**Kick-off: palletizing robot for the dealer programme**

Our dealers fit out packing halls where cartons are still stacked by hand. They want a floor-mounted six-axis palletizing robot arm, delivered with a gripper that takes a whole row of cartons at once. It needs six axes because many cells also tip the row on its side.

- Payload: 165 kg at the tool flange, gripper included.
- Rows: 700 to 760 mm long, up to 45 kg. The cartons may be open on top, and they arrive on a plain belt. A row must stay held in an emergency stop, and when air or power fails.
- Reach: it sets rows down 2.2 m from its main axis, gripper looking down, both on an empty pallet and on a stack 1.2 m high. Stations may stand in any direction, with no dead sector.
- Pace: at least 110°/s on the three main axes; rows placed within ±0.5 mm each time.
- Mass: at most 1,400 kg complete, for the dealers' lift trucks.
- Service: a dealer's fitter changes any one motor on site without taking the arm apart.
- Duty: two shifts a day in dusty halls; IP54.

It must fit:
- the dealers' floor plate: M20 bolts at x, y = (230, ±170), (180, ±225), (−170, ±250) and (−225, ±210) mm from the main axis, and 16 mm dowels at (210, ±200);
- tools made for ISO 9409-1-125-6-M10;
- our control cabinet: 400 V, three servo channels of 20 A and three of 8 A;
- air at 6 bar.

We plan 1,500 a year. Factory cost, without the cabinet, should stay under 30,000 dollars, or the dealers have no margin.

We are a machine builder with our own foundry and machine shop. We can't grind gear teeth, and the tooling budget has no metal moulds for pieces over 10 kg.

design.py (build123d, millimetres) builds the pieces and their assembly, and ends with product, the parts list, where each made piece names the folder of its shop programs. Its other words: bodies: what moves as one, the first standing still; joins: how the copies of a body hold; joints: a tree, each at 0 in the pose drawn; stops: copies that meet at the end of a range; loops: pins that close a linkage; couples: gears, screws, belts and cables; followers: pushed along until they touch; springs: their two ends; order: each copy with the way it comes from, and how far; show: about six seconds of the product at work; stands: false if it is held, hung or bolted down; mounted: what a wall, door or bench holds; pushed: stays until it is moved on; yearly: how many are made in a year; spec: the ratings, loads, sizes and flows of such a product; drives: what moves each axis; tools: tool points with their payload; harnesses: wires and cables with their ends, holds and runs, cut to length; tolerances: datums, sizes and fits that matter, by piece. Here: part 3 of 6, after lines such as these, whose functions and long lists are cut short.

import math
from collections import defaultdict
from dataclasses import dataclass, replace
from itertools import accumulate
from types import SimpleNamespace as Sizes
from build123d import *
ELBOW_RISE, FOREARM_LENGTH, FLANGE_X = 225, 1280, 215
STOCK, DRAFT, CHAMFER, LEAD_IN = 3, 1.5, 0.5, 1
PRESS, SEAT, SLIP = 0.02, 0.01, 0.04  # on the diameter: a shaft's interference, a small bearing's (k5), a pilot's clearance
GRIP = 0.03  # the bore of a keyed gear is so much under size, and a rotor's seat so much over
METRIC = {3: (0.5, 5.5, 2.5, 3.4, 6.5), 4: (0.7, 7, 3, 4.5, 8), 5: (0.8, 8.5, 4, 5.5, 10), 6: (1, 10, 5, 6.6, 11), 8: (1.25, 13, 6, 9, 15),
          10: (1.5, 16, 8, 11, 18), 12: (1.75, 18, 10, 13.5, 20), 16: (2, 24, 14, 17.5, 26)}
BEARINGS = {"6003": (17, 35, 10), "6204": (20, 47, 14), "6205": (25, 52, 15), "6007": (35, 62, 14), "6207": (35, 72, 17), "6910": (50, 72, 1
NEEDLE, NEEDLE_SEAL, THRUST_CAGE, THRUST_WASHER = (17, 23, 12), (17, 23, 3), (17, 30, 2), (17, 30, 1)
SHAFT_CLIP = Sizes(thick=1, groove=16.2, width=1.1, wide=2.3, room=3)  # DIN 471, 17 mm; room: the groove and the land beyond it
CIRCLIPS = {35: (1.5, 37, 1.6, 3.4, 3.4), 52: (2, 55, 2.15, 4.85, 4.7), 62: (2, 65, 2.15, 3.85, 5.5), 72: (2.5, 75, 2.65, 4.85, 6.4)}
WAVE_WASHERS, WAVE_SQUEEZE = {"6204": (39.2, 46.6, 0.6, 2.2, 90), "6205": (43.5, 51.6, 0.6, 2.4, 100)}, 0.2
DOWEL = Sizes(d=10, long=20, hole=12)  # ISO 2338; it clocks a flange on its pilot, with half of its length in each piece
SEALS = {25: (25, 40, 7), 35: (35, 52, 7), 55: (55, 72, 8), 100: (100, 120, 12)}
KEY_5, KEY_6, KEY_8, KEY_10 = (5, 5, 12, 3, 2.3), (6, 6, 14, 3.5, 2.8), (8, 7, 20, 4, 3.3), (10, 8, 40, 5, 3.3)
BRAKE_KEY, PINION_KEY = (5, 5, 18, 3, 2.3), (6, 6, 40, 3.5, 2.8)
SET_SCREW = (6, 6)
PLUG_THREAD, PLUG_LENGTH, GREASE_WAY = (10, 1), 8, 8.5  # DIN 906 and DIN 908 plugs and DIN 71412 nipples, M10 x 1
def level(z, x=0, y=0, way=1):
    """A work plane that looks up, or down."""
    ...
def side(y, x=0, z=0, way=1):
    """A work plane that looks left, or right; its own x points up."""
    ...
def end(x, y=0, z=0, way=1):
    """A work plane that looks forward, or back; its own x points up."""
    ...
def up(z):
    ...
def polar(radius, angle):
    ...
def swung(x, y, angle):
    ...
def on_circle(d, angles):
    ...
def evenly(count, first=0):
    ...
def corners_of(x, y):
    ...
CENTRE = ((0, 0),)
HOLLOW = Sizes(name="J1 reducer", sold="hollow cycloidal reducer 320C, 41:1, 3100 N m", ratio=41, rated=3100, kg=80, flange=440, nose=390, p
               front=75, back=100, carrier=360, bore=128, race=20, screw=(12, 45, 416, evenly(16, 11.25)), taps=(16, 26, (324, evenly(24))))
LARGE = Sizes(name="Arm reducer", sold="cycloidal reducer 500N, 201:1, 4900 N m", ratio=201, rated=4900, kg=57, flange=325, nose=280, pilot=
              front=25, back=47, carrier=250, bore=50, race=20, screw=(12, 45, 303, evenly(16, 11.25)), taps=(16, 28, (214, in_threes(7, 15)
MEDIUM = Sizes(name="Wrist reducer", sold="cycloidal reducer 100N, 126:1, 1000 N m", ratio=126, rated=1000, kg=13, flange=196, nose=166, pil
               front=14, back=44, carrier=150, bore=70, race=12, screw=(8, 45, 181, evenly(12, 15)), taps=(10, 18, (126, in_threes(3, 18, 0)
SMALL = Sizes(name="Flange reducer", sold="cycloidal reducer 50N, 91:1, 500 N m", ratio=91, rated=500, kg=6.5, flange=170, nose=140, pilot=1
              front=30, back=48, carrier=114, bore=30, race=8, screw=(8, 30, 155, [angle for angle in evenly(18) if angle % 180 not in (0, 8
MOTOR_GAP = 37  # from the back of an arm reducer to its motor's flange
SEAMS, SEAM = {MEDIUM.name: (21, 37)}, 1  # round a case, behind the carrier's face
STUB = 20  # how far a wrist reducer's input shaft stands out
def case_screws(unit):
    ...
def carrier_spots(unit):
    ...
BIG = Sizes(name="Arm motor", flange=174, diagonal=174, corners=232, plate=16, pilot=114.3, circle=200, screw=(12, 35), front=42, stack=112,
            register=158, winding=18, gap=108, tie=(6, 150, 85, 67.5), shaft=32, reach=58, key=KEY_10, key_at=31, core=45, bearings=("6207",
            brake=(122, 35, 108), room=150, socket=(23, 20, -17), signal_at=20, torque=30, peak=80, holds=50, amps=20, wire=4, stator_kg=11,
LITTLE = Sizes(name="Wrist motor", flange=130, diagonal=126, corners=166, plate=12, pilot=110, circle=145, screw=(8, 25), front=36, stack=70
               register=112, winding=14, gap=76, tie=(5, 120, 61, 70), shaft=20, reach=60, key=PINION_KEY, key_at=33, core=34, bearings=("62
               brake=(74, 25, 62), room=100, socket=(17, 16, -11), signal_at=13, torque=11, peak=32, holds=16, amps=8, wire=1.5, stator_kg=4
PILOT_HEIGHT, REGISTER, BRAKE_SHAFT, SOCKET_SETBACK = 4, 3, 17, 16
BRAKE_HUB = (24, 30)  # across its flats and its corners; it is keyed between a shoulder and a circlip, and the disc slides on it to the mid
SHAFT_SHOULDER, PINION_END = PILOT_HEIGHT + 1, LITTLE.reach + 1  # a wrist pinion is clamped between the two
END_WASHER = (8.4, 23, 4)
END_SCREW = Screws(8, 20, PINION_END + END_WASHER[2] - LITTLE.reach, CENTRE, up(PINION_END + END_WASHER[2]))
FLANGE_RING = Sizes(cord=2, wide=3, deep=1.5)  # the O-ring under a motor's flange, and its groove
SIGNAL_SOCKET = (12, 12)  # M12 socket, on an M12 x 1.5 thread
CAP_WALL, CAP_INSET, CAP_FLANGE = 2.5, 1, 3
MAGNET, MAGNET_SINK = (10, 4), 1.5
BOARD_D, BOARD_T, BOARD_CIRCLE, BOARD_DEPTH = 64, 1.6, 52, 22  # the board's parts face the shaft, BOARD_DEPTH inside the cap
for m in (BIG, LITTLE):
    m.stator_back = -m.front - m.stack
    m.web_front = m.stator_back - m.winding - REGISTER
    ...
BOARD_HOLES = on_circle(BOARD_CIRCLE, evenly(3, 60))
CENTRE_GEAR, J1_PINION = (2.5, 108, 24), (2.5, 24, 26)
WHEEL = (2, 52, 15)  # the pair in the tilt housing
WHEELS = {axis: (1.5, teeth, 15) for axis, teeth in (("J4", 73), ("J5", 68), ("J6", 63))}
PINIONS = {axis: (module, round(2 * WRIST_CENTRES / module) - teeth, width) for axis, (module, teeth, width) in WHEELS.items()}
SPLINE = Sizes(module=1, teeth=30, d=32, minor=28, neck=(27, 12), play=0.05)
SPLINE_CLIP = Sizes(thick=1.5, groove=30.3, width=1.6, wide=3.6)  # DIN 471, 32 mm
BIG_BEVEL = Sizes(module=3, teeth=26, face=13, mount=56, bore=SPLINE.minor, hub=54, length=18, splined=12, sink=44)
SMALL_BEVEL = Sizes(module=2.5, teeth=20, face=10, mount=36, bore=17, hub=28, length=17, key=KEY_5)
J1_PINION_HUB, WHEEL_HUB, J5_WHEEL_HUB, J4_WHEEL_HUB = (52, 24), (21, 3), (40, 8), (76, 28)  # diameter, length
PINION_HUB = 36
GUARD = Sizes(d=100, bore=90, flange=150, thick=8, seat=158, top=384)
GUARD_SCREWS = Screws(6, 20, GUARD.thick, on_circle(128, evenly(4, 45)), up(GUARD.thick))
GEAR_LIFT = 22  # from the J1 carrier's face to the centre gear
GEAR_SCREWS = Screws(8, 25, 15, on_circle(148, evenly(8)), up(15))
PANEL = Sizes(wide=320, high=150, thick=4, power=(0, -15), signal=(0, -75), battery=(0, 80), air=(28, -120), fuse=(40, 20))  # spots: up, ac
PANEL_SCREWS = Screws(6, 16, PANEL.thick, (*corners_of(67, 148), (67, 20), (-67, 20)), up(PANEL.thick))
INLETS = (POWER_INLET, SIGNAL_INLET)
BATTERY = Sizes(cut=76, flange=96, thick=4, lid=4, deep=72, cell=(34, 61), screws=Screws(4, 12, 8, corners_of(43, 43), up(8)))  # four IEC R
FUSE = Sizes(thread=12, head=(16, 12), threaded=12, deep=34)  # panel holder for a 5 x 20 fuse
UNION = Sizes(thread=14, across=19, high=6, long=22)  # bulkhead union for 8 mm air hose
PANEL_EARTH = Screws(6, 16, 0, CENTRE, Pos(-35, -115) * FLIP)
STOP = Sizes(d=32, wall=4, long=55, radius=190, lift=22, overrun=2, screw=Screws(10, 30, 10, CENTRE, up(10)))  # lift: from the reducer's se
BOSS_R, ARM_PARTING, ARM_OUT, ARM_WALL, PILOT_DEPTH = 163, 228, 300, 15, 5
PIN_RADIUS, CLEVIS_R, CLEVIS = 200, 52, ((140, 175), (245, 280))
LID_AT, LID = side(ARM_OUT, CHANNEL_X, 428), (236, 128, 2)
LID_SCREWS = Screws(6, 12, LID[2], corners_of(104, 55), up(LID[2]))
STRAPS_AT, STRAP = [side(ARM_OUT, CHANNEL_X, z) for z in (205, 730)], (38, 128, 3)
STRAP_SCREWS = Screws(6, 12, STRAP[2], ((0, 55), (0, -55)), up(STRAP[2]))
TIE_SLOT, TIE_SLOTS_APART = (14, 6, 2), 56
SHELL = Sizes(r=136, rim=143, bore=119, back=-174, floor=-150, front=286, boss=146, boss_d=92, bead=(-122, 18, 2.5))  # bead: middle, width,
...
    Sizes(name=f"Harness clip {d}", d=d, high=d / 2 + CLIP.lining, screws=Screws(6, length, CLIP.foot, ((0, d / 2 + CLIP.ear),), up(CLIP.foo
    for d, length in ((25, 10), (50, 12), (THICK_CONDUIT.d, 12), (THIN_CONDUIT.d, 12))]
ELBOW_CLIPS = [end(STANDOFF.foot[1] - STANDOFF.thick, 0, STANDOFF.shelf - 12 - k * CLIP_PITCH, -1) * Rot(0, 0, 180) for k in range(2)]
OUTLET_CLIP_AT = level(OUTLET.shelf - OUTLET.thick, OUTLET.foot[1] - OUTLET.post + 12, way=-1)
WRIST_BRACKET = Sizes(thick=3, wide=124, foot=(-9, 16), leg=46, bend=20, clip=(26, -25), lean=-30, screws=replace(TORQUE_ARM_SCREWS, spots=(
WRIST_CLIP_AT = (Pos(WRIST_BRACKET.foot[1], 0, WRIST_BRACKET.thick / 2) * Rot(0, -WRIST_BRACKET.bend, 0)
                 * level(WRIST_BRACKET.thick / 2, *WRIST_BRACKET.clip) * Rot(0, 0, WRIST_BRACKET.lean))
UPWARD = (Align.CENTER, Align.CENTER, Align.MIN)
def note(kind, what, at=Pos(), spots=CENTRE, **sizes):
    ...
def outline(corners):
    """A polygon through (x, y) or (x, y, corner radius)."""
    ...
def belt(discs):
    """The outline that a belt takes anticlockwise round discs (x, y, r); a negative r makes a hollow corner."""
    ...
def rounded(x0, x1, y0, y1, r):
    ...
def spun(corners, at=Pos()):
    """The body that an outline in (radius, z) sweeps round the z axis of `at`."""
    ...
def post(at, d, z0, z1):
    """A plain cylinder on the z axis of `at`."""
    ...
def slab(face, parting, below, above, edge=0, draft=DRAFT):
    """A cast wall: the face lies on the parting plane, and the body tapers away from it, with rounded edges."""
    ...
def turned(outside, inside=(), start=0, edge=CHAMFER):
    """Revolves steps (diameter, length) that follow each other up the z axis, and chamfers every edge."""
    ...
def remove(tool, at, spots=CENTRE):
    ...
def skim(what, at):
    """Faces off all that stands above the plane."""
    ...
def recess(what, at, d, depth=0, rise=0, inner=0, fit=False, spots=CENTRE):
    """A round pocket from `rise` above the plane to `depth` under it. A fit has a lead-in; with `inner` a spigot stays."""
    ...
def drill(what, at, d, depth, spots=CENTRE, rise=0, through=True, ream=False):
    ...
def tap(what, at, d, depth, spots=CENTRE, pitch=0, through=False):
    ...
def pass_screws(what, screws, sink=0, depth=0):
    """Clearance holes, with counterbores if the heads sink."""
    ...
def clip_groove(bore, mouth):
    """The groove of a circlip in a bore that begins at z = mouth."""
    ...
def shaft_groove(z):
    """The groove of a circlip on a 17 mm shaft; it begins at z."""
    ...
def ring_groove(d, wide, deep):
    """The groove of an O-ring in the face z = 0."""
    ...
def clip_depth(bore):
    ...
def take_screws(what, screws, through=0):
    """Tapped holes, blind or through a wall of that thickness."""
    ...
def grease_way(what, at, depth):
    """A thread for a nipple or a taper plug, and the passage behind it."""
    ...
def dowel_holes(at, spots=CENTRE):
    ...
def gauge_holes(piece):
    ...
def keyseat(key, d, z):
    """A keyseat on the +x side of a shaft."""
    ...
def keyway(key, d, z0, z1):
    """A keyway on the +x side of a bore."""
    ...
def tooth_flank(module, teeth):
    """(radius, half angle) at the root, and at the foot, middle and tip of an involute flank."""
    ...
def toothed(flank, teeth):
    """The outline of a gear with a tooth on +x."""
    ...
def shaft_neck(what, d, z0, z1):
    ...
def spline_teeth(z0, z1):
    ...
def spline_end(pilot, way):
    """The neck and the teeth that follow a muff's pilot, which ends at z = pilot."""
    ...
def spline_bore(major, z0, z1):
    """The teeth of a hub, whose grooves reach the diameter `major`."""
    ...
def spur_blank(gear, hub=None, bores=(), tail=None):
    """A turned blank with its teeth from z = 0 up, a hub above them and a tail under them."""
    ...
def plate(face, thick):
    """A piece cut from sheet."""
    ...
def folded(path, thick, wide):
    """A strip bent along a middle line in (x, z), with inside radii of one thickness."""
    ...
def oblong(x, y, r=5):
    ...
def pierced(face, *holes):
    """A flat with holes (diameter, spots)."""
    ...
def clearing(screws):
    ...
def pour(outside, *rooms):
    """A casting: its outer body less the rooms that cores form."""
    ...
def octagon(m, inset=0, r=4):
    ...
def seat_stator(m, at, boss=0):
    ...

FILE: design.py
def make_front_shield(m):
    bore, outside, _ = BEARINGS[m.bearings[0]]
    _, seal, seal_width = SEALS[bore]
    half, pocket, boss = m.flange / 2 - 4, -m.plate + 2, m.boss
    along = math.sqrt((m.corners / 2 - 4) ** 2 - half ** 2)
    flange = [(*swung(half, y, turn), 4) for turn in evenly(4) for y in (-along, along)]
    with BuildPart() as body:
        add(slab(belt(flange), Plane.XY.offset(-m.plate), 0, m.plate + 2, draft=2))
        add(slab(belt(octagon(m, 0.5)), Plane.XY.offset(-m.plate), m.front - m.plate + 2, 0, draft=2))
        add(spun([(0, 0), (m.pilot / 2 + 2.5, 0), (m.pilot / 2 + 2, PILOT_HEIGHT + 2), (0, PILOT_HEIGHT + 2)]))
    room = spun([(0, -m.front - 2), (m.register / 2 - 1.5, -m.front - 2), (m.register / 2 - 2.5, pocket, 2), (m.gap / 2 - 3, pocket, 2), (m.gap / 2 - 4, boss),
                 (outside / 2 - 2, boss), (outside / 2 - 3, m.bearing_front - 2), (seal / 2 - 5, m.bearing_front - 2), (seal / 2 - 6, PILOT_HEIGHT + 2), (0, PILOT_HEIGHT + 2)])
    with BuildPart() as part:
        pour(body.part, room)
        skim("End of the pilot", level(PILOT_HEIGHT))
        recess("Pilot and flange", level(PILOT_HEIGHT), m.corners + 4, PILOT_HEIGHT, inner=m.pilot - SLIP, fit=True)
        ring_groove(m.ring, FLANGE_RING.wide, FLANGE_RING.deep)
        recess("Seal's seat", level(PILOT_HEIGHT), seal, seal_width, fit=True)
        skim("Stator's seat", level(-m.front, way=-1))
        seat_stator(m, level(-m.front, way=-1))
        recess("Bearing's seat", level(boss, way=-1), outside - GRIP, m.bearing_front - boss, fit=True)
        clip_groove(outside, boss)
        recess("Room behind the inner ring", level(m.bearing_front, way=-1), outside - 10, 2)
        pass_screws("Flange screws", m.mount)
        take_screws("Tie screws", m.ties)
    return part.part


def make_rear_shield(m):
    _, outside, width = BEARINGS[m.bearings[1]]
    front, back, parting = m.stator_back + 2, m.back - 2, m.web_back
    ahead = spun([(0, m.web_front - 4), (outside / 2 - 3, m.web_front - 4), (outside / 2 - 2.5, m.web_front), (outside / 2 + 6, m.web_front, 2),
                  (outside / 2 + 7, m.web_back + 10, 3), (m.register / 2 - 3, m.web_back + 10, 3), (m.register / 2 - 1.5, front), (0, front)])
    behind = spun([(0, back), (m.room / 2 + 1, back), (m.room / 2, parting - 2, 2), (outside / 2 - 6, parting - 2), (outside / 2 - 7, m.web_front - 4), (0, m.web_front - 4)])
    with BuildPart() as part:
        pour(slab(belt(octagon(m)), Plane.XY.offset(parting), parting - back, front - parting, draft=1), ahead, behind)
        skim("Stator's seat", level(m.stator_back))
        seat_stator(m, level(m.stator_back))
        recess("Bearing's seat", level(m.web_front), outside, width + WAVE_WASHERS[m.bearings[1]][3] - WAVE_SQUEEZE, fit=True)
        drill("Way for the stator's leads", level(m.web_back + 10), 11, 12, [m.lead_hole, m.sensor_hole], rise=3)
        skim("Cap's seat", level(m.back, way=-1))
        recess("Brake's seat", level(m.web_back, way=-1), m.brake[0] + 2, rise=2)
        tap("Brake's screws", level(m.web_back, way=-1), m.brake_screws.d, m.web, m.brake_screws.spots, through=True)
        pass_screws("Tie screws", m.ties, m.ties.seat.position.Z - m.back, m.stator_back - m.ties.seat.position.Z)
        take_screws("Cap's screws", m.cap_screws)
        for at, (size, thread, *_) in zip(m.sockets, (m.socket, SIGNAL_SOCKET)):
            recess("Socket's seat", at, size + 5, rise=STOCK)
            tap("Socket's thread", at, thread, (m.flange - m.room) / 2 + 5, pitch=1.5, through=True)
    return part.part


def make_motor_shaft(m):
    (front, _, width), (rear, _, _) = (BEARINGS[size] for size in m.bearings)
    steps = [(BRAKE_SHAFT + PRESS, m.web_back), (rear + SEAT, m.web_front), (rear + 6, m.stator_back), (m.core + PRESS + GRIP, -m.front), (m.core + 3, m.bearing_front - width - 3),
             (front + 6, m.bearing_front - width), (front + SEAT, SHAFT_SHOULDER), (m.shaft - PRESS, m.reach)]
    with BuildPart() as part:
        turned([(d, z1 - z0) for (d, z1), z0 in zip(steps, [m.tail] + [z for _, z in steps])], [(MAGNET[0] + 0.05, MAGNET_SINK), (0, m.reach - m.tail - MAGNET_SINK)], m.tail)
        keyseat(m.key, m.shaft, m.key_at)
        keyseat(BRAKE_KEY, BRAKE_SHAFT, m.brake_key)
        shaft_groove(m.groove)
        if m is LITTLE:
            take_screws("Pinion's screw", END_SCREW)
    return part.part


def cap_dome(m, inset=0):
    """Eight corners, with a hollow for each of the four screws."""
    flat, r = m.flange / 2 - CAP_INSET - 9, 8
    corners = [(flat, -0.27 * m.flange / 2, r - inset), (flat, 0.27 * m.flange / 2, r - inset), (*m.cap_screws.spots[0], -r - inset)]
    return belt([(*swung(x, y, turn), radius) for turn in evenly(4) for x, y, radius in corners])

def make_encoder_cap(m):
    """Its rim lies on z = 0."""
    seat, roof = BOARD_DEPTH + BOARD_T, m.cap - CAP_WALL
    with BuildPart() as body:
        extrude(belt(octagon(m, CAP_INSET)), CAP_FLANGE, taper=2)
        add(slab(cap_dome(m), Plane.XY, 0, m.cap, 4, 2))
    with BuildPart() as part:
        add(body.part)
        add(slab(cap_dome(m, CAP_WALL), Plane.XY, 0, roof, 1.5, 2), mode=Mode.SUBTRACT)
        with Locations([(*spot, seat) for spot in BOARD_HOLES]):
            Cone(2.8, 3.1, roof - seat + 0.5, align=UPWARD)
            Cone(1.2, 1.1, roof - seat - 0.5, align=UPWARD, mode=Mode.SUBTRACT)
        with Locations(*m.cap_screws.spots):
            Cylinder(METRIC[m.cap_screws.d][3] / 2, CAP_FLANGE, align=UPWARD, mode=Mode.SUBTRACT)
    note("moulding", "Moulding", outside=body.part)
    return part.part


def make_encoder_board():
    with BuildPart() as part:
        with BuildSketch():
            Circle(BOARD_D / 2)
            with Locations(*BOARD_HOLES):
                Circle(1.6, mode=Mode.SUBTRACT)
        extrude(amount=BOARD_T)
    return part.part


def make_stator(m):
    inner, outer = m.gap / 2 + 2, m.register / 2 - 4
    with BuildPart() as part:
        extrude(belt(octagon(m, r=2)).moved(up(m.stator_back)), m.stack, dir=(0, 0, 1))
        add(post(Pos(), m.register - SLIP, m.stator_back - REGISTER, REGISTER - m.front))
        low, high = m.stator_back - m.winding, m.winding - m.front
        add(spun([(inner, low, 2), (outer, low, 2), (outer, high, 2), (inner, high, 2)]))
        remove(post(Pos(), m.gap, low, high), Pos())
        remove(post(Pos(), METRIC[m.ties.d][3], m.stator_back, -m.front), Pos(), m.ties.spots)
    return part.part


def make_rotor(m):
    with BuildPart() as part:
        turned([(m.gap - 2, m.stack)], [(m.core, m.stack)], m.stator_back, 1)
    return part.part


def make_brake(m):
    """z = 0 is its mounting face."""
    d, length, circle = m.brake
    with BuildPart() as part:
        turned([(d, length)], [(32, 4), (circle - 9, 4), (32, length - 8)])
        remove(post(Pos(), METRIC[m.brake_screws.d][3], 0, length), Pos(), m.brake_screws.spots)
    return part.part


def make_brake_hub(m):
    (flats, corners), length = BRAKE_HUB, m.hub
    with BuildPart() as part:
        turned([(corners, length)], [(BRAKE_SHAFT, length)])
        with BuildSketch():
            Rectangle(flats, flats, rotation=45)
        extrude(amount=length, mode=Mode.INTERSECT)
        keyway(BRAKE_KEY, BRAKE_SHAFT, 0, length)
    return part.part


def make_brake_disc(m):
    with BuildPart() as part:
        with BuildSketch(Plane.XY.offset(4.2)):
            Circle((m.brake[2] - 11) / 2)
            Rectangle(BRAKE_HUB[0] + 0.1, BRAKE_HUB[0] + 0.1, rotation=45, mode=Mode.SUBTRACT)
        extrude(amount=3.6)
    return part.part


def make_wave_washer(size):
    """It stands on z = 0, and has three waves."""
    inside, outside, thick, high, _ = WAVE_WASHERS[size]
    wave = lambda d: Edge.make_spline([(*polar(d / 2, angle), (high - thick + polar(high - thick, 3 * angle)[0]) / 2) for angle in evenly(36)], periodic=True)
    with BuildPart() as part:
        extrude(Face.make_surface_from_curves(wave(inside), wave(outside)), thick, dir=(0, 0, 1))
    return part.part


def make_flange_ring(m):
    with BuildPart() as part:
        Torus(m.ring / 2, FLANGE_RING.cord / 2)
    return part.part


def make_socket(size, thread):
    """A round panel socket: its collar bears on z = 0."""
    with BuildPart() as part:
        turned([(thread, 11), (size + 4, 4), (size, 14)], [(0, 27), (size - 3, 2)], -11)
    return part.part


# ================================================================ reducers
def races(unit):
    """Where the two main bearings begin."""
    return -unit.taps[1] - 2 - unit.race, -unit.length + 4


def make_reducer_case(unit):
    nose, bore = 8 if unit.front > 20 else 6, unit.carrier + 1
    screws = case_screws(unit)
    with BuildPart() as part:
        turned([(unit.pilot - SLIP, unit.length - unit.back), (unit.flange, unit.back - unit.front), (unit.nose, unit.front - nose)], [(bore, unit.length - nose)], -unit.length, 1)
        add([post(Pos(), bore + 4, z, z + unit.race) for z in races(unit)], mode=Mode.SUBTRACT)
        remove(post(Pos(), METRIC[screws.d][3], -screws.grip, 0), screws.seat, screws.spots)
        for z in SEAMS.get(unit.name, ()):
            remove(spun([(unit.flange / 2 - SEAM, 0), (unit.flange / 2, -SEAM), (unit.flange / 2, SEAM)]), up(-z))
        add(spun([(unit.pilot / 2 - 1.6, -unit.back - 6), (unit.pilot, -unit.back - 6), (unit.pilot, -unit.back - 3), (unit.pilot / 2 - 1.6, -unit.back - 3)]), mode=Mode.SUBTRACT)
    return part.part


def make_reducer_carrier(unit):
    d, depth, *_ = unit.taps
    with BuildPart() as part:
        turned([(unit.carrier - SLIP, unit.length)], [(unit.bore + 0.1, unit.length)], -unit.length, 1)
        for z in races(unit):
            add(spun([(unit.carrier / 2 - unit.race, z), (unit.carrier, z), (unit.carrier, z + unit.race), (unit.carrier / 2 - unit.race, z + unit.race)]), mode=Mode.SUBTRACT)
        add(post(Pos(), unit.bore + 8, -unit.length / 2 - 4.1, -unit.length / 2 + 4.1), mode=Mode.SUBTRACT)
        remove(post(Pos(), d, -depth, 0), Pos(), carrier_spots(unit))
    return part.part


def make_main_bearing(unit):
    with BuildPart() as part:
        turned([(unit.carrier + 5, unit.race - 0.1)], [(unit.carrier - 2 * unit.race + 0.1, unit.race - 0.1)], 0.05, 1)
    return part.part


def make_o_ring(unit):
    with BuildPart() as part:
        with Locations((0, 0, -unit.back - 4.5)):
            Torus(unit.pilot / 2 - 0.6, 1)
    return part.part


def input_steps(unit, start, stop):
    """An input shaft's outside, with the collar that keeps it in the carrier."""
    middle = -unit.length / 2
    return [(unit.bore, middle - 4 - start), (unit.bore + 7, 8), (unit.bore, stop - middle - 4)]


def make_j1_input():
    start, flange = 5 - HOLLOW.length, GEAR_LIFT - 14
    with BuildPart() as part:
        turned([*input_steps(HOLLOW, start, flange), (166, 14), (HOLLOW.bore - SLIP, 6)], [(GUARD.d + 4, GEAR_LIFT + 6 - start)], start)
        remove(post(Pos(), GEAR_SCREWS.d, flange, GEAR_LIFT), Pos(), GEAR_SCREWS.spots)
    return part.part


def make_arm_input():
    start, socket = -LARGE.length - MOTOR_GAP + PILOT_HEIGHT + 2, BIG.reach - PILOT_HEIGHT
    with BuildPart() as part:
        turned(input_steps(LARGE, start, -30), [(BIG.shaft, socket), (0, -30 - start - socket)], start)
        keyway(BIG.key, BIG.shaft, start, start + socket)
    return part.part


def make_j4_input():
    start, socket = -MEDIUM.length, J4_SOCKET
    with BuildPart() as part:
        turned(input_steps(MEDIUM, start, -4), [(J4_SHAFT.d + SLIP, socket), (ADAPTER.bore, -4 - start - socket)], start)
        keyway(KEY_8, J4_SHAFT.d, start, start + socket)
    return part.part


def make_j5_input():
    tip = -MEDIUM.length - STUB
    groove = tip + BIG_BEVEL.length - BIG_BEVEL.splined
    with BuildPart() as part:
        turned([(SPLINE.d, BIG_BEVEL.length), (SPLINE.d + 8, STUB - BIG_BEVEL.length), *input_steps(MEDIUM, -MEDIUM.length, -4)], start=tip)
        spline_teeth(tip, tip + BIG_BEVEL.length)
        shaft_neck("Circlip groove", SPLINE_CLIP.groove, groove - SPLINE_CLIP.width, groove)
    return part.part


def make_j6_input():
    start, bevel = -SMALL.length, SMALL_BEVEL
    with BuildPart() as part:
        turned([(bevel.bore + PRESS, bevel.length), (bevel.bore + 5, STUB - bevel.length), *input_steps(SMALL, start, -4)], start=start - STUB)
        keyseat(bevel.key, bevel.bore, start - STUB + bevel.length / 2)
    return part.part


# ================================================================ gears and shafts
def make_centre_gear():
    width = CENTRE_GEAR[2]
    with BuildPart() as part:
        spur_blank(CENTRE_GEAR, bores=[(HOLLOW.bore, width)])
        pass_screws("Screws", GEAR_SCREWS, width - GEAR_SCREWS.grip)
    return part.part


J1_SET_SCREW = end(J1_PINION_HUB[0] / 2, z=J1_PINION[2] + J1_PINION_HUB[1] / 2)


def make_j1_pinion():
    """It has a set screw over the key."""
    length = J1_PINION[2] + J1_PINION_HUB[1]
    with BuildPart() as part:
        spur_blank(J1_PINION, J1_PINION_HUB, [(BIG.shaft, length)])
        keyway(BIG.key, BIG.shaft, 0, length)
        tap("Set screw", J1_SET_SCREW, SET_SCREW[0], (J1_PINION_HUB[0] - BIG.shaft) / 2, through=True)
    return part.part


def teeth_at(axis):
    """From a wrist motor's flange to its pinion's teeth."""
    return WRIST_MOTORS[axis][2] - GEARBOX.back


def make_wrist_pinion(axis):
    """Its hub reaches from the shoulder of the motor's shaft to the washer on its end."""
    gear = PINIONS[axis]
    back, front = SHAFT_SHOULDER - teeth_at(axis), PINION_END - teeth_at(axis)
    beyond, bore = front - gear[2], [(LITTLE.shaft, front - back)]
    hub, bores = ((PINION_HUB, beyond), bore) if beyond > 0 else (None, [*bore, (END_WASHER[1] + 4, -beyond)])
    with BuildPart() as part:
        spur_blank(gear, hub, bores, (PINION_HUB, -back))
        keyway(LITTLE.key, LITTLE.shaft, back, front)
    return part.part


def make_wheel(gear, bore, key, hub):
    length = gear[2] + hub[1]
    with BuildPart() as part:
        spur_blank(gear, hub, [(bore, length)])
        keyway(key, bore, 0, length)
    return part.part


def make_j5_wheel():
    return make_wheel(WHEELS["J5"], J5_SHAFT.d - GRIP, KEY_6, J5_WHEEL_HUB)


def make_j6_wheel():
    return make_wheel(WHEELS["J6"], J6_SHAFT.d - GRIP, KEY_5, WHEEL_HUB)


def make_small_wheel():
    w, bore, length = SMALL_WHEEL, SMALL_BEVEL.bore, WHEEL[2] + SMALL_WHEEL.hub[1]
    with BuildPart() as part:
        spur_blank(WHEEL, w.hub, [w.sink, (bore, length - w.sink[1])])
        drill("Puller's holes", level(0, way=-1), w.holes[0], WHEEL[2], w.holes[1])
        keyway(KEY_5, bore, w.sink[1], length)
    return part.part


def make_j4_wheel():
    _, outside, width = BEARINGS["6007"]
    length = WHEELS["J4"][2] + J4_WHEEL_HUB[1]
    with BuildPart() as part:
        spur_blank(WHEELS["J4"], J4_WHEEL_HUB, [(outside, clip_depth(outside) + width), (J4_SHAFT.d - GRIP, length - width - clip_depth(outside))])
        clip_groove(outside, 0)
        keyway(KEY_8, J4_SHAFT.d, 0, length)
    return part.part


def make_bevel(gear):
    """A mitre gear: its back lies on z = 0, and the apex of its cones at z = mount."""
    pitch, lean, bore = gear.module * gear.teeth / 2, math.sqrt(0.5), gear.bore - GRIP
    heel = lambda height: (pitch + height * lean, pitch - height * lean)  # on the back cone: radius, and distance behind the apex
    shrink = 1 - gear.face * lean / pitch
    flank = []
    for r, half in tooth_flank(gear.module, gear.teeth / lean):
        radius, behind = heel(r - pitch / lean)
        flank.append((radius / behind, 0.96 * half / lean))
    tip, rim, toe = heel(0.98 * gear.module), heel(-2.2 * gear.module), heel(-1.9 * gear.module)
    with BuildPart() as part:
        loft([toothed([(r * behind, half) for r, half in flank], gear.teeth).moved(up(gear.mount - behind)) for behind in (gear.mount + 1, 0.5 * pitch)], ruled=True)
        add(spun([(bore / 2, 0), (gear.hub / 2, 0), (gear.hub / 2, gear.mount - rim[1]), *((r, gear.mount - z) for r, z in (rim, tip)),
                  *((r * shrink, gear.mount - z * shrink) for r, z in (tip, toe)), (toe[0] * shrink - 2, gear.length), (bore / 2, gear.length)]), mode=Mode.INTERSECT)
        if gear is BIG_BEVEL:
            remove(post(Pos(), gear.sink, gear.splined, gear.mount), Pos())
            spline_bore(SPLINE.d + PRESS, 0, gear.splined)
        else:
            keyway(gear.key, gear.bore, 0, gear.mount)
    return part.part


J4_SEALS = (GEARBOX.nose - 8 + BEARINGS["6011"][2] + FLOAT + 2, SEAL_CARRIER.front - SEALS[J4_SHAFT.d][2])  # where each begins
J4_KEYS = (J4_SHAFT.back + 12, J4_SHAFT.front - J4_SOCKET / 2)
J5_KEY = J5_SHAFT.back + 8.5
J6_GROOVE = J6_SHAFT.front - SHAFT_CLIP.room
J6_KEYS = (WRIST_MOTORS["J6"][2] + 6, J6_GROOVE - SHIM[2] - SMALL_BEVEL.length / 2)
# The bevels on these two shafts go on by hand inside the wrist body, and circlips keep them; the large one centres on the tips of its spline.
BEVEL_SLIP = GRIP + PRESS
J5_BEVEL = FOREARM_LENGTH - BIG_BEVEL.mount
J5_GROOVE = J5_BEVEL + BIG_BEVEL.splined
# The neck's two bearings stand a sleeve's length apart, between the shaft's shoulder and the bevel's spacer; two like sleeves lie behind their outer rings.
SLEEVE_BACK, NECK_BEARING_WIDTH = J4_REDUCER.position.X + ADAPTER.thick + PILOT_DEPTH - 1 + 0.1, BEARINGS["6007"][2]
SLEEVE_LENGTH = (NECK_BEARING - SLEEVE_BACK) / 2 - NECK_BEARING_WIDTH
NECK_BEARINGS = (SLEEVE_BACK + SLEEVE_LENGTH, NECK_BEARING - NECK_BEARING_WIDTH)  # where each begins
BEVEL_SHAFT = (SMALL_BEVEL.mount - SMALL_BEVEL.length, WHEEL_SCREW.seat.position.Z - WHEEL_SCREW.grip)
BEVEL_KEYS = (BEVEL_SHAFT[0] + SMALL_BEVEL.length / 2, BEVEL_SHAFT[1] - 7)
CARTRIDGE_BEARINGS = (CARTRIDGE.inner + clip_depth(35), CARTRIDGE.outer - CARTRIDGE.lip - BEARINGS["6003"][2])


def make_j4_shaft():
    """Its seals rub at 9 m/s: they are of FKM, and their lands are hardened and plunge-ground."""
    tube, (back, front), length = J4_SHAFT, J4_SHAFT.ends, J4_SHAFT.front - J4_SHAFT.back
    with BuildPart() as part:
        turned([(tube.d + PRESS, back), (tube.stock, length - back - front), (tube.d + PRESS, front)], [(tube.bore, length)], tube.back)
        for z in J4_KEYS:
            keyseat(KEY_8, J4_SHAFT.d, z)
    return part.part


def make_j5_shaft():
    tube, (pilot, land), length = J5_SHAFT, MUFF.pilot, J5_SHAFT.front - J5_SHAFT.back
    between = tube.bore, length - 2 * (NEEDLE_WAY[1] + NEEDLE_SEAT[1])
    with BuildPart() as part:
        turned([(tube.d + PRESS, tube.seat), (tube.stock, length - tube.seat - MUFF_REACH), (pilot + PRESS, land), (SPLINE.d, MUFF_REACH - land)],
               [NEEDLE_WAY, NEEDLE_SEAT, between, NEEDLE_SEAT, NEEDLE_WAY], tube.back)
        keyseat(KEY_6, tube.d, J5_KEY)
        spline_end(MUFF.back + land, 1)
    return part.part


def make_j5_shaft_end():
    stub, (pilot, land), (neck, run_out), d = J5_END, MUFF.pilot, SPLINE.neck, J5_SHAFT.d
    shoulder, beyond, seat = FOREARM_LENGTH + NECK_BEARINGS[0], FOREARM_LENGTH + NECK_BEARING, stub.front - FRONT_NEEDLE + NEEDLE_SEAL[2]
    with BuildPart() as part:
        turned([(SPLINE.d, MUFF_REACH - land), (pilot + PRESS, land), (stub.d, shoulder - stub.back - MUFF_REACH), (d + SEAT, beyond - shoulder),
                (d - BEVEL_SLIP, J5_BEVEL - run_out - beyond), (SPLINE.d, stub.front - J5_BEVEL + run_out)],
               [(J5_SHAFT.bore, stub.front - stub.back - seat), (NEEDLE_SEAT[0], seat)], stub.back)
        spline_end(MUFF.back + MUFF.length - land, -1)
        shaft_neck("Neck", neck, J5_BEVEL - run_out, J5_BEVEL)
        spline_teeth(J5_BEVEL, stub.front)
        shaft_neck("Circlip groove", SPLINE_CLIP.groove, J5_GROOVE, J5_GROOVE + SPLINE_CLIP.width)
    return part.part


def make_muff():
    land = MUFF.pilot[1]
    with BuildPart() as part:
        turned([(MUFF.d, MUFF.length)], [MUFF.pilot, (SPLINE.minor, MUFF.length - 2 * land), MUFF.pilot])
        spline_bore(SPLINE.d + SPLINE.module / 2, land, MUFF.length - land)
    return part.part


def make_j6_shaft():
    rod, end_length = J6_SHAFT, SMALL_BEVEL.length + SHIM[2] + SHAFT_CLIP.room
    with BuildPart() as part:
        turned([(rod.d, rod.front - rod.back - end_length), (rod.d - BEVEL_SLIP, end_length)], start=rod.back)
        shaft_groove(J6_GROOVE)
        for z in J6_KEYS:
            keyseat(KEY_5, rod.d, z)
    return part.part


def make_ring(bore, outside, width, edge=CHAMFER):
    """A plain bush, sleeve or ring, standing on z = 0."""
    with BuildPart() as part:
        turned([(outside, width)], [(bore, width)], edge=edge)
    return part.part


J5_SPACER = -BIG_BEVEL.mount - NECK_BEARING


def make_bearing_sleeve():
    """Two of them keep the neck's bearings against their shoulder; these locate the J5 shaft, and through it the J4 shaft."""
    outside = BEARINGS["6007"][1]
    return make_ring(outside - 8, outside - 0.1, SLEEVE_LENGTH)


def make_j5_spacer():
    """Spacers back the bevel gears, and their length sets the backlash."""
    return make_ring(J5_SHAFT.d + 0.1, J5_SHAFT.d + 7, J5_SPACER)


def make_bevel_spacer():
    return make_ring(SMALL_BEVEL.bore + 0.1, SMALL_BEVEL.bore + 5, CARTRIDGE_BEARINGS[0] - SMALL_BEVEL.mount, edge=0.1)


def make_bevel_shaft():
    d, _, width = BEARINGS["6003"]
    first, second = CARTRIDGE_BEARINGS
    with BuildPart() as part:
        turned([(d + SEAT, first + width - BEVEL_SHAFT[0]), (d + 4, second - first - width), (d + SEAT, width), (d - PRESS, BEVEL_SHAFT[1] - second - width)], start=BEVEL_SHAFT[0])
        for z in BEVEL_KEYS:
            keyseat(KEY_5, d, z)
        take_screws("Wheel's screw", WHEEL_SCREW)
    return part.part


def make_cartridge():
    c, journal, bore = CARTRIDGE, CARTRIDGE.outer - BEARINGS["6910"][2], BEARINGS["6003"][1]
    with BuildPart() as part:
        turned([(c.body - SLIP, c.seat - c.inner), (c.flange, c.thick), (TRUNNION_SEAL[0], journal - c.seat - c.thick), (BEARINGS["6910"][0] + PRESS, c.outer - journal)],
               [(bore, c.outer - c.inner - c.lip), (bore - 6, c.lip)], c.inner, LEAD_IN)
        clip_groove(bore, c.inner)
        pass_screws("Screws", CARTRIDGE_SCREWS, c.thick - CARTRIDGE_SCREWS.grip)
    return part.part


def make_adapter():
    """z = 0 lies on the J4 carrier."""
    a = ADAPTER
    with BuildPart() as part:
        turned([(a.d, a.thick + WRIST_PILOT), (a.spigot - SLIP, PILOT_DEPTH - 1)], [(MEDIUM.carrier, WRIST_PILOT), (a.bore, a.thick + PILOT_DEPTH - 1)], -WRIST_PILOT, 1)
        pass_screws("Carrier's screws", a.screws, a.thick - a.screws.grip)
        take_screws("Neck screws", NECK_SCREWS)
        dowel_holes(NECK_DOWEL)
        grease_way("Grease inlet", J4_INLET, (a.d - a.bore) / 2 + 1)
        gauge_holes("Wrist adapter")
    return part.part


def make_gear_cover():
    with BuildPart() as part:
        plate(pierced(belt([(0, 0, TILT_R), (IDLER_X, 0, TILT_R)]), clearing(GEAR_COVER_SCREWS)), GEAR_COVER_T)
        tap("Grease inlet and outlet", level(GEAR_COVER_T), PLUG_THREAD[0], GEAR_COVER_T, COVER_PORTS, PLUG_THREAD[1], through=True)
    return part.part


def make_cover_gasket():
    rim, window = (belt([(0, 0, r), (IDLER_X, 0, r)]) for r in (TILT_R, SPUR_ROOM + 1))
    with BuildPart() as part:
        plate(pierced(rim.make_holes([window.outer_wire()]), clearing(GEAR_COVER_SCREWS)), GASKET_T)
    return part.part


def make_tool_flange():
    """z = 0 lies on the J6 carrier."""
    f, face = TOOL_FACE, FLANGE_X - J6_FACE
    (centring, deep), (pin, angle) = f.recess, f.pin
    with BuildPart() as part:
        turned([(f.d, face + WRIST_PILOT)], [(SMALL.carrier, WRIST_PILOT), (0, face - deep), (centring, deep)], -WRIST_PILOT, 1)
        pass_screws("Carrier's screws", f.screws, face - f.screws.grip)
        tap("Tool's screws", level(face), TOOL_SCREWS.d, face + WRIST_PILOT, TOOL_SCREWS.spots, through=True)
        drill("Pin hole", level(face), pin, f.pin_deep, on_circle(f.circle, [angle]), through=False, ream=True)
        tap("Grease outlet", J6_OUTLET, PLUG_THREAD[0], face - deep, pitch=PLUG_THREAD[1], through=True)
        gauge_holes("Tool flange")
    return part.part


# ================================================================ balancer, stops, guard tube
def spring_seats(z, way):
    """A drafted step centres each spring, from their foot at z."""
    radii = sorted((spring.d / 2 - spring.wire for spring in SPRINGS.values()), reverse=True)
    steps = [(r - play, z + way * SEAT_STEP * (k + rise), 2) for k, r in enumerate(radii) for play, rise in ((2.5, 0), (3, 1))]
    return [*steps, (0, z + way * SEATS_HIGH)]


def make_balancer_cover():
    face, seat, pilot = SHELL.front + COVER_T, OUTER_SPRING.top, SHELL.bore + STOCK
    with BuildPart() as part:
        pour(spun([(0, face + STOCK), (SHELL.rim - 1, face + STOCK), (SHELL.rim, SHELL.front - STOCK), (pilot, SHELL.front - STOCK), (pilot - 0.2, seat), *spring_seats(seat, -1)]))
        skim("Outer face", level(face))
        recess("Bush's seat", level(face), ROD_BUSH[1], face - seat + SEATS_HIGH, fit=True)
        recess("Pilot and flange", level(seat, way=-1), 2 * SHELL.rim + 4, PILOT_DEPTH, inner=2 * SHELL.bore - 0.2, fit=True)
        pass_screws("Screws", COVER_SCREWS, COVER_T - COVER_SCREWS.grip)
    return part.part


def make_piston():
    top, back = OUTER_SPRING.seat + SEATS_HIGH, PISTON_BACK - STOCK
    with BuildPart() as part:
        pour(spun([(0, back), (PISTON_D / 2, back), (PISTON_D / 2 - 1, OUTER_SPRING.seat, 1), *spring_seats(OUTER_SPRING.seat, 1)]))
        skim("Back", level(PISTON_BACK, way=-1))
        recess("Rod's pilot", level(top), ROD.d, top - ROD.back, fit=True)
        recess("Bush's seat", level(ROD.back), GUIDE_BUSH[1], ROD.back - PISTON_BACK, fit=True)
        pass_screws("Rod's screws", ROD_SCREWS, ROD_SCREWS.seat.position.Z - PISTON_BACK)
    return part.part


def make_balancer_rod():
    """The tube is bored out to the thread's core, three pitches deeper than the thread."""
    length, (d, pitch) = ROD.front - ROD.back, ROD.thread
    bored = ROD.tapped + 3 * pitch
    with BuildPart() as part:
        turned([(ROD.d - 0.06, length)], [(ROD.bore, length - bored), (d - pitch, bored)], ROD.back, 1)
        take_screws("Piston's screws", ROD_SCREWS)
        tap("Rod end's thread", level(ROD.front), d, ROD.tapped, pitch=pitch)
    return part.part


def make_guide_rod():
    with BuildPart() as part:
        turned([(GUIDE_D - 0.06, GUIDE_FRONT - GUIDE_BACK)], start=GUIDE_BACK, edge=0.4)
        take_screws("Screw", GUIDE_SCREW)
    return part.part


def make_rod_bush():
    """Its flange lies under z = 0; its bore closes as it is pressed in."""
    bore, outside, length, flange, thick = ROD_BUSH
    with BuildPart() as part:
        turned([(flange, thick), (outside + 3 * GRIP, length)], [(bore + 3 * GRIP, length + thick)], -thick)
    return part.part


def make_pin(pin):
    with BuildPart() as part:
        turned([(pin.d - SLIP, pin.length), (pin.head, PIN_HEAD_T)], start=-pin.length, edge=1)
        pass_screws("Screws", pin.screws, PIN_HEAD_T - pin.screws.grip)
    return part.part


def make_trunnion_pin():
    return make_pin(TRUNNION_PIN)


def make_rod_pin():
    return make_pin(ROD_PIN)


def make_pin_sleeve():
    return make_ring(ROD_PIN.d + 0.1, ROD_PIN.d + 6, (CLEVIS[1][0] - CLEVIS[0][1] - ROD_END.wide) / 2 - 0.1)


def make_rod_end():
    """The eye's centre is the origin, and its axis is y."""
    with BuildPart() as part:
        add(post(side(0), ROD_END.head, -ROD_END.thick / 2, ROD_END.thick / 2))
        add(spun([(0, -ROD_END.shank), (ROD.thread[0] / 2, -ROD_END.shank), (ROD.thread[0] / 2, -48), (ROD_END.thick / 2 - 1, -36), (0, -36)]))
        Sphere(ROD_END.ball / 2 + 0.02, mode=Mode.SUBTRACT)
    return part.part


def make_rod_end_ball():
    with BuildPart() as part:
        Sphere(ROD_END.ball / 2)
        add(post(Pos(), ROD_END.head, -ROD_END.wide / 2, ROD_END.wide / 2), mode=Mode.INTERSECT)
        Hole(ROD_END.bore / 2)
    return part.part


def make_spring(spring):
    with BuildPart() as part:
        turned([(spring.d, spring.top - spring.seat)], [(spring.d - 2 * spring.wire, spring.top - spring.seat)], edge=0.1)
    return part.part


def make_stop():
    with BuildPart() as part:
        turned([(STOP.d, STOP.long)], [(0, STOP.screw.grip), (STOP.d - 2 * STOP.wall, STOP.long - STOP.screw.grip)])
        pass_screws("Screw", STOP.screw)
    return part.part


def make_guard_tube():
    length = GUARD.top - GUARD.seat
    with BuildPart() as part:
        turned([(GUARD.flange - SLIP, GUARD.thick), (GUARD.d, length - GUARD.thick)], [(GUARD.bore, length)], edge=1.5)
        pass_screws("Screws", GUARD_SCREWS)
    return part.part


# ================================================================ sheet
def shifted(spots, by):
    return tuple((x + by[0], y + by[1]) for x, y in spots)

def make_panel():
    face = pierced(oblong(PANEL.high, PANEL.wide, 8), clearing(PANEL_SCREWS), (UNION.thread + 0.5, [PANEL.air]), (FUSE.thread + 0.5, [PANEL.fuse]))
    windows = [oblong(*inlet.cut, 3).moved(Pos(inlet.at)) for inlet in INLETS] + [oblong(BATTERY.cut + 1, BATTERY.cut + 1, 3).moved(Pos(PANEL.battery))]
    with BuildPart() as part:
        plate(face.make_holes([window.outer_wire() for window in windows]), PANEL.thick)
        tap("Sockets and battery box", level(PANEL.thick), BATTERY.screws.d, PANEL.thick,
            (*(spot for inlet in INLETS for spot in shifted(inlet.screws.spots, inlet.at)), *shifted(BATTERY.screws.spots, PANEL.battery)), through=True)
        take_screws("Earth screw", PANEL_EARTH, PANEL.thick)
    return part.part


def make_flat(size, screws):
    with BuildPart() as part:
        plate(pierced(oblong(*size[:2]), clearing(screws)), size[2])
    return part.part


def slotted(face):
    """A cable tie goes through the two slots."""
    return face.make_holes([oblong(*TIE_SLOT).outer_wire().moved(Pos(0, way * TIE_SLOTS_APART / 2)) for way in (1, -1)])


def make_cable_strap():
    with BuildPart() as part:
        plate(slotted(pierced(oblong(*STRAP[:2]), clearing(STRAP_SCREWS))), STRAP[2])
    return part.part


def make_channel_lid():
    return make_flat(LID, LID_SCREWS)


def make_cable_bridge():
    b, low = BRIDGE, BRIDGE.thick / 2
    with BuildPart() as part:
        folded([(-b.half, low), (-b.span, low), (-b.span, b.high - low), (b.span, b.high - low), (b.span, low), (b.half, low)], b.thick, b.wide)
        pass_screws("Screws", b.screws)
    return part.part


OUTLET_PORTS = [end(OUTLET.foot[1] - OUTLET.thick, way * OUTLET.ports[1], OUTLET.ports[0], -1) for way in (1, -1)]


def make_harness_bracket():
    (heel, corner), low = STANDOFF.foot, STANDOFF.thick / 2
    with BuildPart() as part:
        folded([(heel, low), (corner - low, low), (corner - low, STANDOFF.shelf)], STANDOFF.thick, STANDOFF.wide)
        pass_screws("Screws", STANDOFF.screws)
        for clip in ELBOW_CLIPS:
            drill("Clip's screw", clip, METRIC[ELBOW_CLIP.screws.d][3], STANDOFF.thick, ELBOW_CLIP.screws.spots)
    return part.part


def make_outlet_bracket():
    (heel, corner), low = OUTLET.foot, OUTLET.thick / 2
    with BuildPart() as part:
        folded([(heel, low), (corner - low, low), (corner - low, OUTLET.shelf - low), (corner - OUTLET.post, OUTLET.shelf - low)], OUTLET.thick, OUTLET.wide)
        pass_screws("Screws", OUTLET.screws)
        drill("Bus socket", OUTLET_PORTS[0], SIGNAL_SOCKET[1] + 0.2, OUTLET.thick)
        drill("Air union", OUTLET_PORTS[1], UNION.thread + 0.5, OUTLET.thick)
        drill("Clip's screw", OUTLET_CLIP_AT, METRIC[OUTLET_CLIP.screws.d][3], OUTLET.thick, OUTLET_CLIP.screws.spots)
    return part.part


def make_wrist_bracket():
    b, low = WRIST_BRACKET, WRIST_BRACKET.thick / 2
    (heel, corner), (reach, rise) = b.foot, polar(b.leg, b.bend)
    with BuildPart() as part:
        folded([(heel, low), (corner, low), (corner + reach, low + rise)], b.thick, b.wide)
        pass_screws("Screws", b.screws)
        drill("Clip's screw", WRIST_CLIP_AT, METRIC[WRIST_CLIP.screws.d][3], b.thick, WRIST_CLIP.screws.spots)
    return part.part


def make_torque_arm():
    """It lies on the gear cover; the origin is on J5."""
    lug, (lower, upper) = [(FLANGE_X + FEED_MIDDLE, y) for _, y in LUG_SCREWS.spots], TORQUE_ARM_SCREWS.spots
    face = belt([(*spot, TORQUE_ARM.corner) for spot in (lower, lug[1], lug[0], upper)])
    with BuildPart() as part:
        plate(pierced(face, clearing(TORQUE_ARM_SCREWS), (METRIC[LUG_SCREWS.d][3], lug)), TORQUE_ARM.thick)
    return part.part


# ================================================================ gripper
def make_hub_plate():
    h, r, (left, right, low) = HUB_PLATE, 5, HUB_PLATE.tab
    face = outline([(-h.x, -h.y, r), (left, -h.y, r), (left, low, r), (right, low, r), (right, -h.y / 2, r), (h.x, 0, r), (h.x, h.y, r), (-h.x, h.y, r)])
    with BuildPart() as part:
        plate(pierced(face, clearing(HUB_SCREWS), (FEED.spigot, CENTRE)), h.thick)
        drill("Dowel holes", level(0, way=-1), DOWEL.d, h.thick, HUB_DOWELS, ream=True)
        take_screws("Bus box's screws", BUS_BOX.screws.on(level(0, *BUS_BOX.at, -1)))
    return part.part


def make_beam(length):
    with BuildPart() as part:
        with BuildSketch():
            RectangleRounded(BEAM.side, BEAM.side, 2 * BEAM.wall)
            RectangleRounded(BEAM.side - 2 * BEAM.wall, BEAM.side - 2 * BEAM.wall, BEAM.wall, mode=Mode.SUBTRACT)
        extrude(amount=length / 2, both=True)
    return part.part


def make_beam_cap():
    return make_pad(*BEAM.cap)


def make_link():
    with BuildPart() as part:
        plate(belt([(0, 0, LINK.wide / 2), (LINK.length, 0, LINK.wide / 2)]), LINK.thick)
    return part.part


def make_cross_plate(c):
    """The cylinder's axis is the origin. Collar and bushes have room, so that they find the line of the jaw before their screws are tightened."""
    stem, half, flange = BEAM.at - BEAM.side / 2, BEAM.at + BEAM.side / 2, SLIDER.flange[0] / 2
    foot, shoulder = BEAM.back - CYLINDER.z, BEAM_FRONT - CYLINDER.z
    right = [(stem, foot, 4), (stem, shoulder, 2), (half, shoulder, 2), (half, flange, 6), (c.wide / 2, c.wide / 2, 6)]
    with BuildPart() as part:
        plate(pierced(outline(right + [(-x, y, r) for x, y, r in right[::-1]]), (c.collar[0] + 3, CENTRE), (SLIDER.d + 0.4, SLIDERS)), CROSS_PLATE_T)
        pass_screws("Cylinder's screws", c.screws)
        tap("Linear bushes' screws", level(CROSS_PLATE_T), SLIDER.screws.d, CROSS_PLATE_T, [spot for at in SLIDERS for spot in shifted(SLIDER.screws.spots, at)], through=True)
    return part.part


def make_guide_bar():
    with BuildPart() as part:
        turned([(GUIDE_BAR.d, GUIDE_BAR.length)], start=-GUIDE_BAR.length)
        take_screws("Jaw's screw", replace(BAR_SCREWS, spots=CENTRE))
    return part.part


def make_jaw(c):
    """The cylinder's axis is the origin."""
    face = belt(rounded(-JAW.half, JAW.half, JAW.root - CYLINDER.z, JAW.tip - CYLINDER.z, 3))
    with BuildPart() as part:
        plate(pierced(face, clearing(BAR_SCREWS), (c.thread[0] + 0.5, CENTRE)), JAW.thick)
    return part.part


def make_pad(x, y, thick):
    with BuildPart() as part:
        plate(oblong(x, y, 4), thick)
    return part.part


def make_jaw_pad():
    return make_pad(*JAW.pad)


def make_stop_pad():
    return make_pad(*PAD)


def make_valve_plate():
    """Its z = 0 lies on the beams."""
    middle = VALVE_AT[0], 0
    window = oblong(*VALVE_WINDOW.size).outer_wire().moved(Pos(0, VALVE_WINDOW.y))
    with BuildPart() as part:
        plate(oblong(*VALVE_PLATE[:2]).make_holes([window]), VALVE_PLATE[2])
        tap("Valves' screws", level(VALVE_PLATE[2]), VALVES.screws.d, VALVE_PLATE[2], shifted(VALVES.screws.spots, middle), through=True)
    return part.part


# ================================================================ bought parts
def make_screw(d, length):
    _, head, key, *_ = METRIC[d]
    with BuildPart() as part:
        add(spun([(0, -length), (d / 2 - 0.4, -length), (d / 2, 0.4 - length), (d / 2, 0), (head / 2, 0), (head / 2, 0.9 * d), (head / 2 - 0.1 * d, d), (0, d)]))
        with BuildSketch(Plane.XY.offset(d)):
            RegularPolygon(key / 2, 6, major_radius=False)
        extrude(amount=-0.55 * d, mode=Mode.SUBTRACT)
    return part.part


def make_set_screw(d, length):
    with BuildPart() as part:
        turned([(d, length)], start=-length)
        with BuildSketch():
            RegularPolygon(d / 4, 6, major_radius=False)
        extrude(amount=-length / 2, mode=Mode.SUBTRACT)
    return part.part


def make_tapping_screw():
    with BuildPart() as part:
        add(spun([(0, -9.5), (0.7, -9.5), (1.45, -8), (1.45, 0), (2.8, 0), (2.8, 2.4, 1.2), (0, 2.4)]))
    return part.part


def make_hexagon(across, high, d, below=0, bore=0, above=()):
    """A nut, plug or fitting: a hexagon on z = 0, with a thread `below` it and round steps `above`."""
    with BuildPart() as part:
        with BuildSketch():
            RegularPolygon(across / 2, 6, major_radius=False)
        extrude(amount=high)
        if below:
            add(post(Pos(), d, -below, 0))
        if above:
            turned(above, start=high)
        if bore:
            Hole(bore / 2)
    return part.part


def make_plug():
    with BuildPart() as part:
        turned([(PLUG_THREAD[0], PLUG_LENGTH), (14, 3)], start=-PLUG_LENGTH)
        with BuildSketch(Plane.XY.offset(3)):
            RegularPolygon(2.5, 6, major_radius=False)
        extrude(amount=-5, mode=Mode.SUBTRACT)
    return part.part


def make_cylinder(d, length):
    with BuildPart() as part:
        turned([(d, length)], edge=min(CHAMFER, length / 20))
    return part.part


def make_diamond_pin():
    """z = 0 lies between its shank and its head; the lands look along y."""
    p = DIAMOND_PIN
    tip = math.sqrt(p.head ** 2 - p.land ** 2) * p.waist / (p.waist - p.land) / 2
    with BuildPart() as part:
        turned([(p.shank + PRESS, p.sunk), (p.head, p.high)], start=-p.sunk, edge=LEAD_IN)
        with BuildSketch() as relief:
            Circle(p.shank)
            Polygon((p.waist / 2, 0), (0, tip), (-p.waist / 2, 0), (0, -tip), mode=Mode.SUBTRACT)
        extrude(relief.sketch, p.high, mode=Mode.SUBTRACT)
    return part.part


def make_key(key):
    """It lies along z, with its underside on x = 0."""
    width, high, length, *_ = key
    with BuildPart() as part:
        with BuildSketch(Plane(end(0))):
            SlotOverall(length, width)
        extrude(amount=high)
    return part.part


def make_bearing_ring(size, inner):
    bore, outside, width = BEARINGS[size]
    between, balls, land = bore + 0.32 * (outside - bore), bore + 0.7 * (outside - bore), 0.3 * width
    gap, play = (0, 0) if inner else (0.6, 0.1)
    race = [(between + gap, land - play), (balls + gap, width - 2 * (land - play)), (between + gap, land - play)]
    with BuildPart() as part:
        turned(*((race, [(bore, width)]) if inner else ([(outside, width)], race)), edge=0.3)
    return part.part


def make_wrapped_bush(bore, outside, width):
    """It is sold over size."""
    return make_ring(bore, outside + 2 * PRESS, width)


def make_circlip(bore):
    thick, groove, _, _, wide = CIRCLIPS[bore]
    with BuildPart() as part:
        with BuildSketch():
            Circle(groove / 2)
            with Locations((0, -0.2 * wide)):
                Circle(groove / 2 - 0.8 * wide, mode=Mode.SUBTRACT)
            Rectangle(bore / 8, groove, align=(Align.CENTER, Align.MAX), mode=Mode.SUBTRACT)
        extrude(amount=thick)
    return part.part


def make_shaft_clip(clip):
    with BuildPart() as part:
        with BuildSketch():
            with Locations((0, 0.2 * clip.wide)):
                Circle(clip.groove / 2 + 0.8 * clip.wide)
            Circle(clip.groove / 2, mode=Mode.SUBTRACT)
            Rectangle(2, clip.groove, align=(Align.CENTER, Align.MAX), mode=Mode.SUBTRACT)
        extrude(amount=clip.thick)
    return part.part


def make_needle_seal():
    shaft, outside, width = NEEDLE_SEAL
    with BuildPart() as part:
        add(spun([(shaft / 2 + 1, 0), (outside / 2, 0), (outside / 2, width), (shaft / 2 + 1, width), (shaft / 2 - 0.2, width / 2)]))
    return part.part


def make_seal(shaft):
    _, outside, width = SEALS[shaft]
    with BuildPart() as part:
        add(spun([(shaft / 2 + 1, 0), (outside / 2, 0), (outside / 2, width), (outside / 2 - 1.5, width), (outside / 2 - 1.5, 1.5), (shaft / 2 + 2.5, 1.5), (shaft / 2 + 2.5, width - 1),
                  (shaft / 2 + 0.5, width - 1), (shaft / 2 - 0.3, width - 2.5)]))
    return part.part


def make_case(size, flange, screws, hollow=0):
    """A bought box on a flange that lies on z = 0; a negative height puts it through the panel."""
    with BuildPart() as part:
        extrude(pierced(oblong(*flange), clearing(screws)), screws.grip, dir=(0, 0, 1))
        for x, y, high in size:
            extrude(oblong(x, y, 4), abs(high), dir=(0, 0, high))
        if hollow:
            extrude(oblong(size[0][0] - 6, size[0][1] - 6, 2).moved(up(size[0][2])), hollow, dir=(0, 0, -1), mode=Mode.SUBTRACT)
    return part.part


def make_inlet(inlet):
    x, y = inlet.cut
    return make_case([(x + 7, y + 7, inlet.high), (x - 1, y - 1, -12)], inlet.flange, inlet.screws, 14)


def make_fuse_holder():
    with BuildPart() as part:
        turned([(FUSE.thread - 2, FUSE.deep - FUSE.threaded), (FUSE.thread, FUSE.threaded), FUSE.head], start=-FUSE.deep)
    return part.part


CELLS = corners_of(18, 18)


def make_battery_box():
    b = BATTERY
    with BuildPart() as part:
        add(make_case([(b.cut, b.cut, b.thick - b.deep)], (b.flange, b.flange), replace(b.screws, grip=b.thick)))
        remove(post(Pos(), b.cell[0] + 0.6, b.thick - b.cell[1], b.thick), Pos(), CELLS)
    return part.part


def make_valve_island():
    x, y, high = VALVES.size
    with BuildPart() as part:
        add(make_case([(x, y, high / 2)], (x, y + 26), VALVES.screws))
        with Locations((0, 0, high / 2)), GridLocations(0, VALVE_PITCH, 1, VALVES.stations):
            Box(x - 16, VALVE_PITCH - 4, high / 2, align=UPWARD)
        add([post(port, PORT[0], -PORT[1] - 1, 0) for port in (*WORK_PORTS, VALVE_BUS)])
        add(post(VALVE_AIR, ELBOW_FITTING[0], -1, ELBOW_FITTING[1]))
    return part.part


def make_bus_box():
    x, y, _ = BUS_BOX.size
    with BuildPart() as part:
        extrude(pierced(belt(rounded(-x / 2, x / 2, -y / 2, y / 2 + 14, 4)), clearing(BUS_BOX.screws)), BUS_BOX.screws.grip, dir=(0, 0, 1))
        extrude(oblong(x, y, 4), BUS_BOX.size[2], dir=(0, 0, 1))
        add([post(port, d, -PORT[1] - 1, 0) for d, port in BUS_PORTS])
    return part.part


def make_feed_rotor():
    (centring, deep), (pin, angle), (rib, wide) = TOOL_FACE.recess, TOOL_FACE.pin, FEED.rib
    below = FEED_MIDDLE - wide / 2
    with BuildPart() as part:
        turned([(centring - SLIP, deep - 1), (FEED.rotor, below), (rib, wide), (FEED.rotor, FEED.high - below - wide), (FEED.spigot - 0.3, deep - 1)],
               [(FEED.bore, FEED.high + 2 * deep - 2)], 1 - deep, 1)
        pass_screws("Flange screws", TOOL_SCREWS, FEED.high - TOOL_SCREWS.grip)
        take_screws("Hub plate's screws", HUB_SCREWS)
        dowel_holes(level(FEED.high), HUB_DOWELS)
        drill("Pin hole", level(0, way=-1), pin, DIAMOND_PIN.sunk, on_circle(TOOL_FACE.circle, [-angle]), through=False, ream=True)
        add([post(port, d, -PORT[1] - 1, 0) for port, d in ((ROTOR_BUS, PORT[0]), (ROTOR_AIR, ELBOW_FITTING[0]))])
    return part.part


def make_feed_stator():
    (low, high), (rib, wide) = FEED.span, FEED.rib
    with BuildPart() as part:
        add(post(Pos(), FEED.ring, low, high))
        extrude(belt(rounded(*FEED.lug, 0, COVER_FACE, 3)).moved(up(low)), high - low, dir=(0, 0, 1))
        add([post(Pos(), FEED.rotor + 0.1, low, high), post(up(FEED_MIDDLE), rib + 0.1, -wide / 2 - 0.05, wide / 2 + 0.05)], mode=Mode.SUBTRACT)
        take_screws("Torque arm's screws", LUG_SCREWS)
        add([post(STATOR_BUS, PORT[0], -PORT[1] - 1, 0), post(STATOR_AIR, ELBOW_FITTING[0], -1, ELBOW_FITTING[1])])
    return part.part
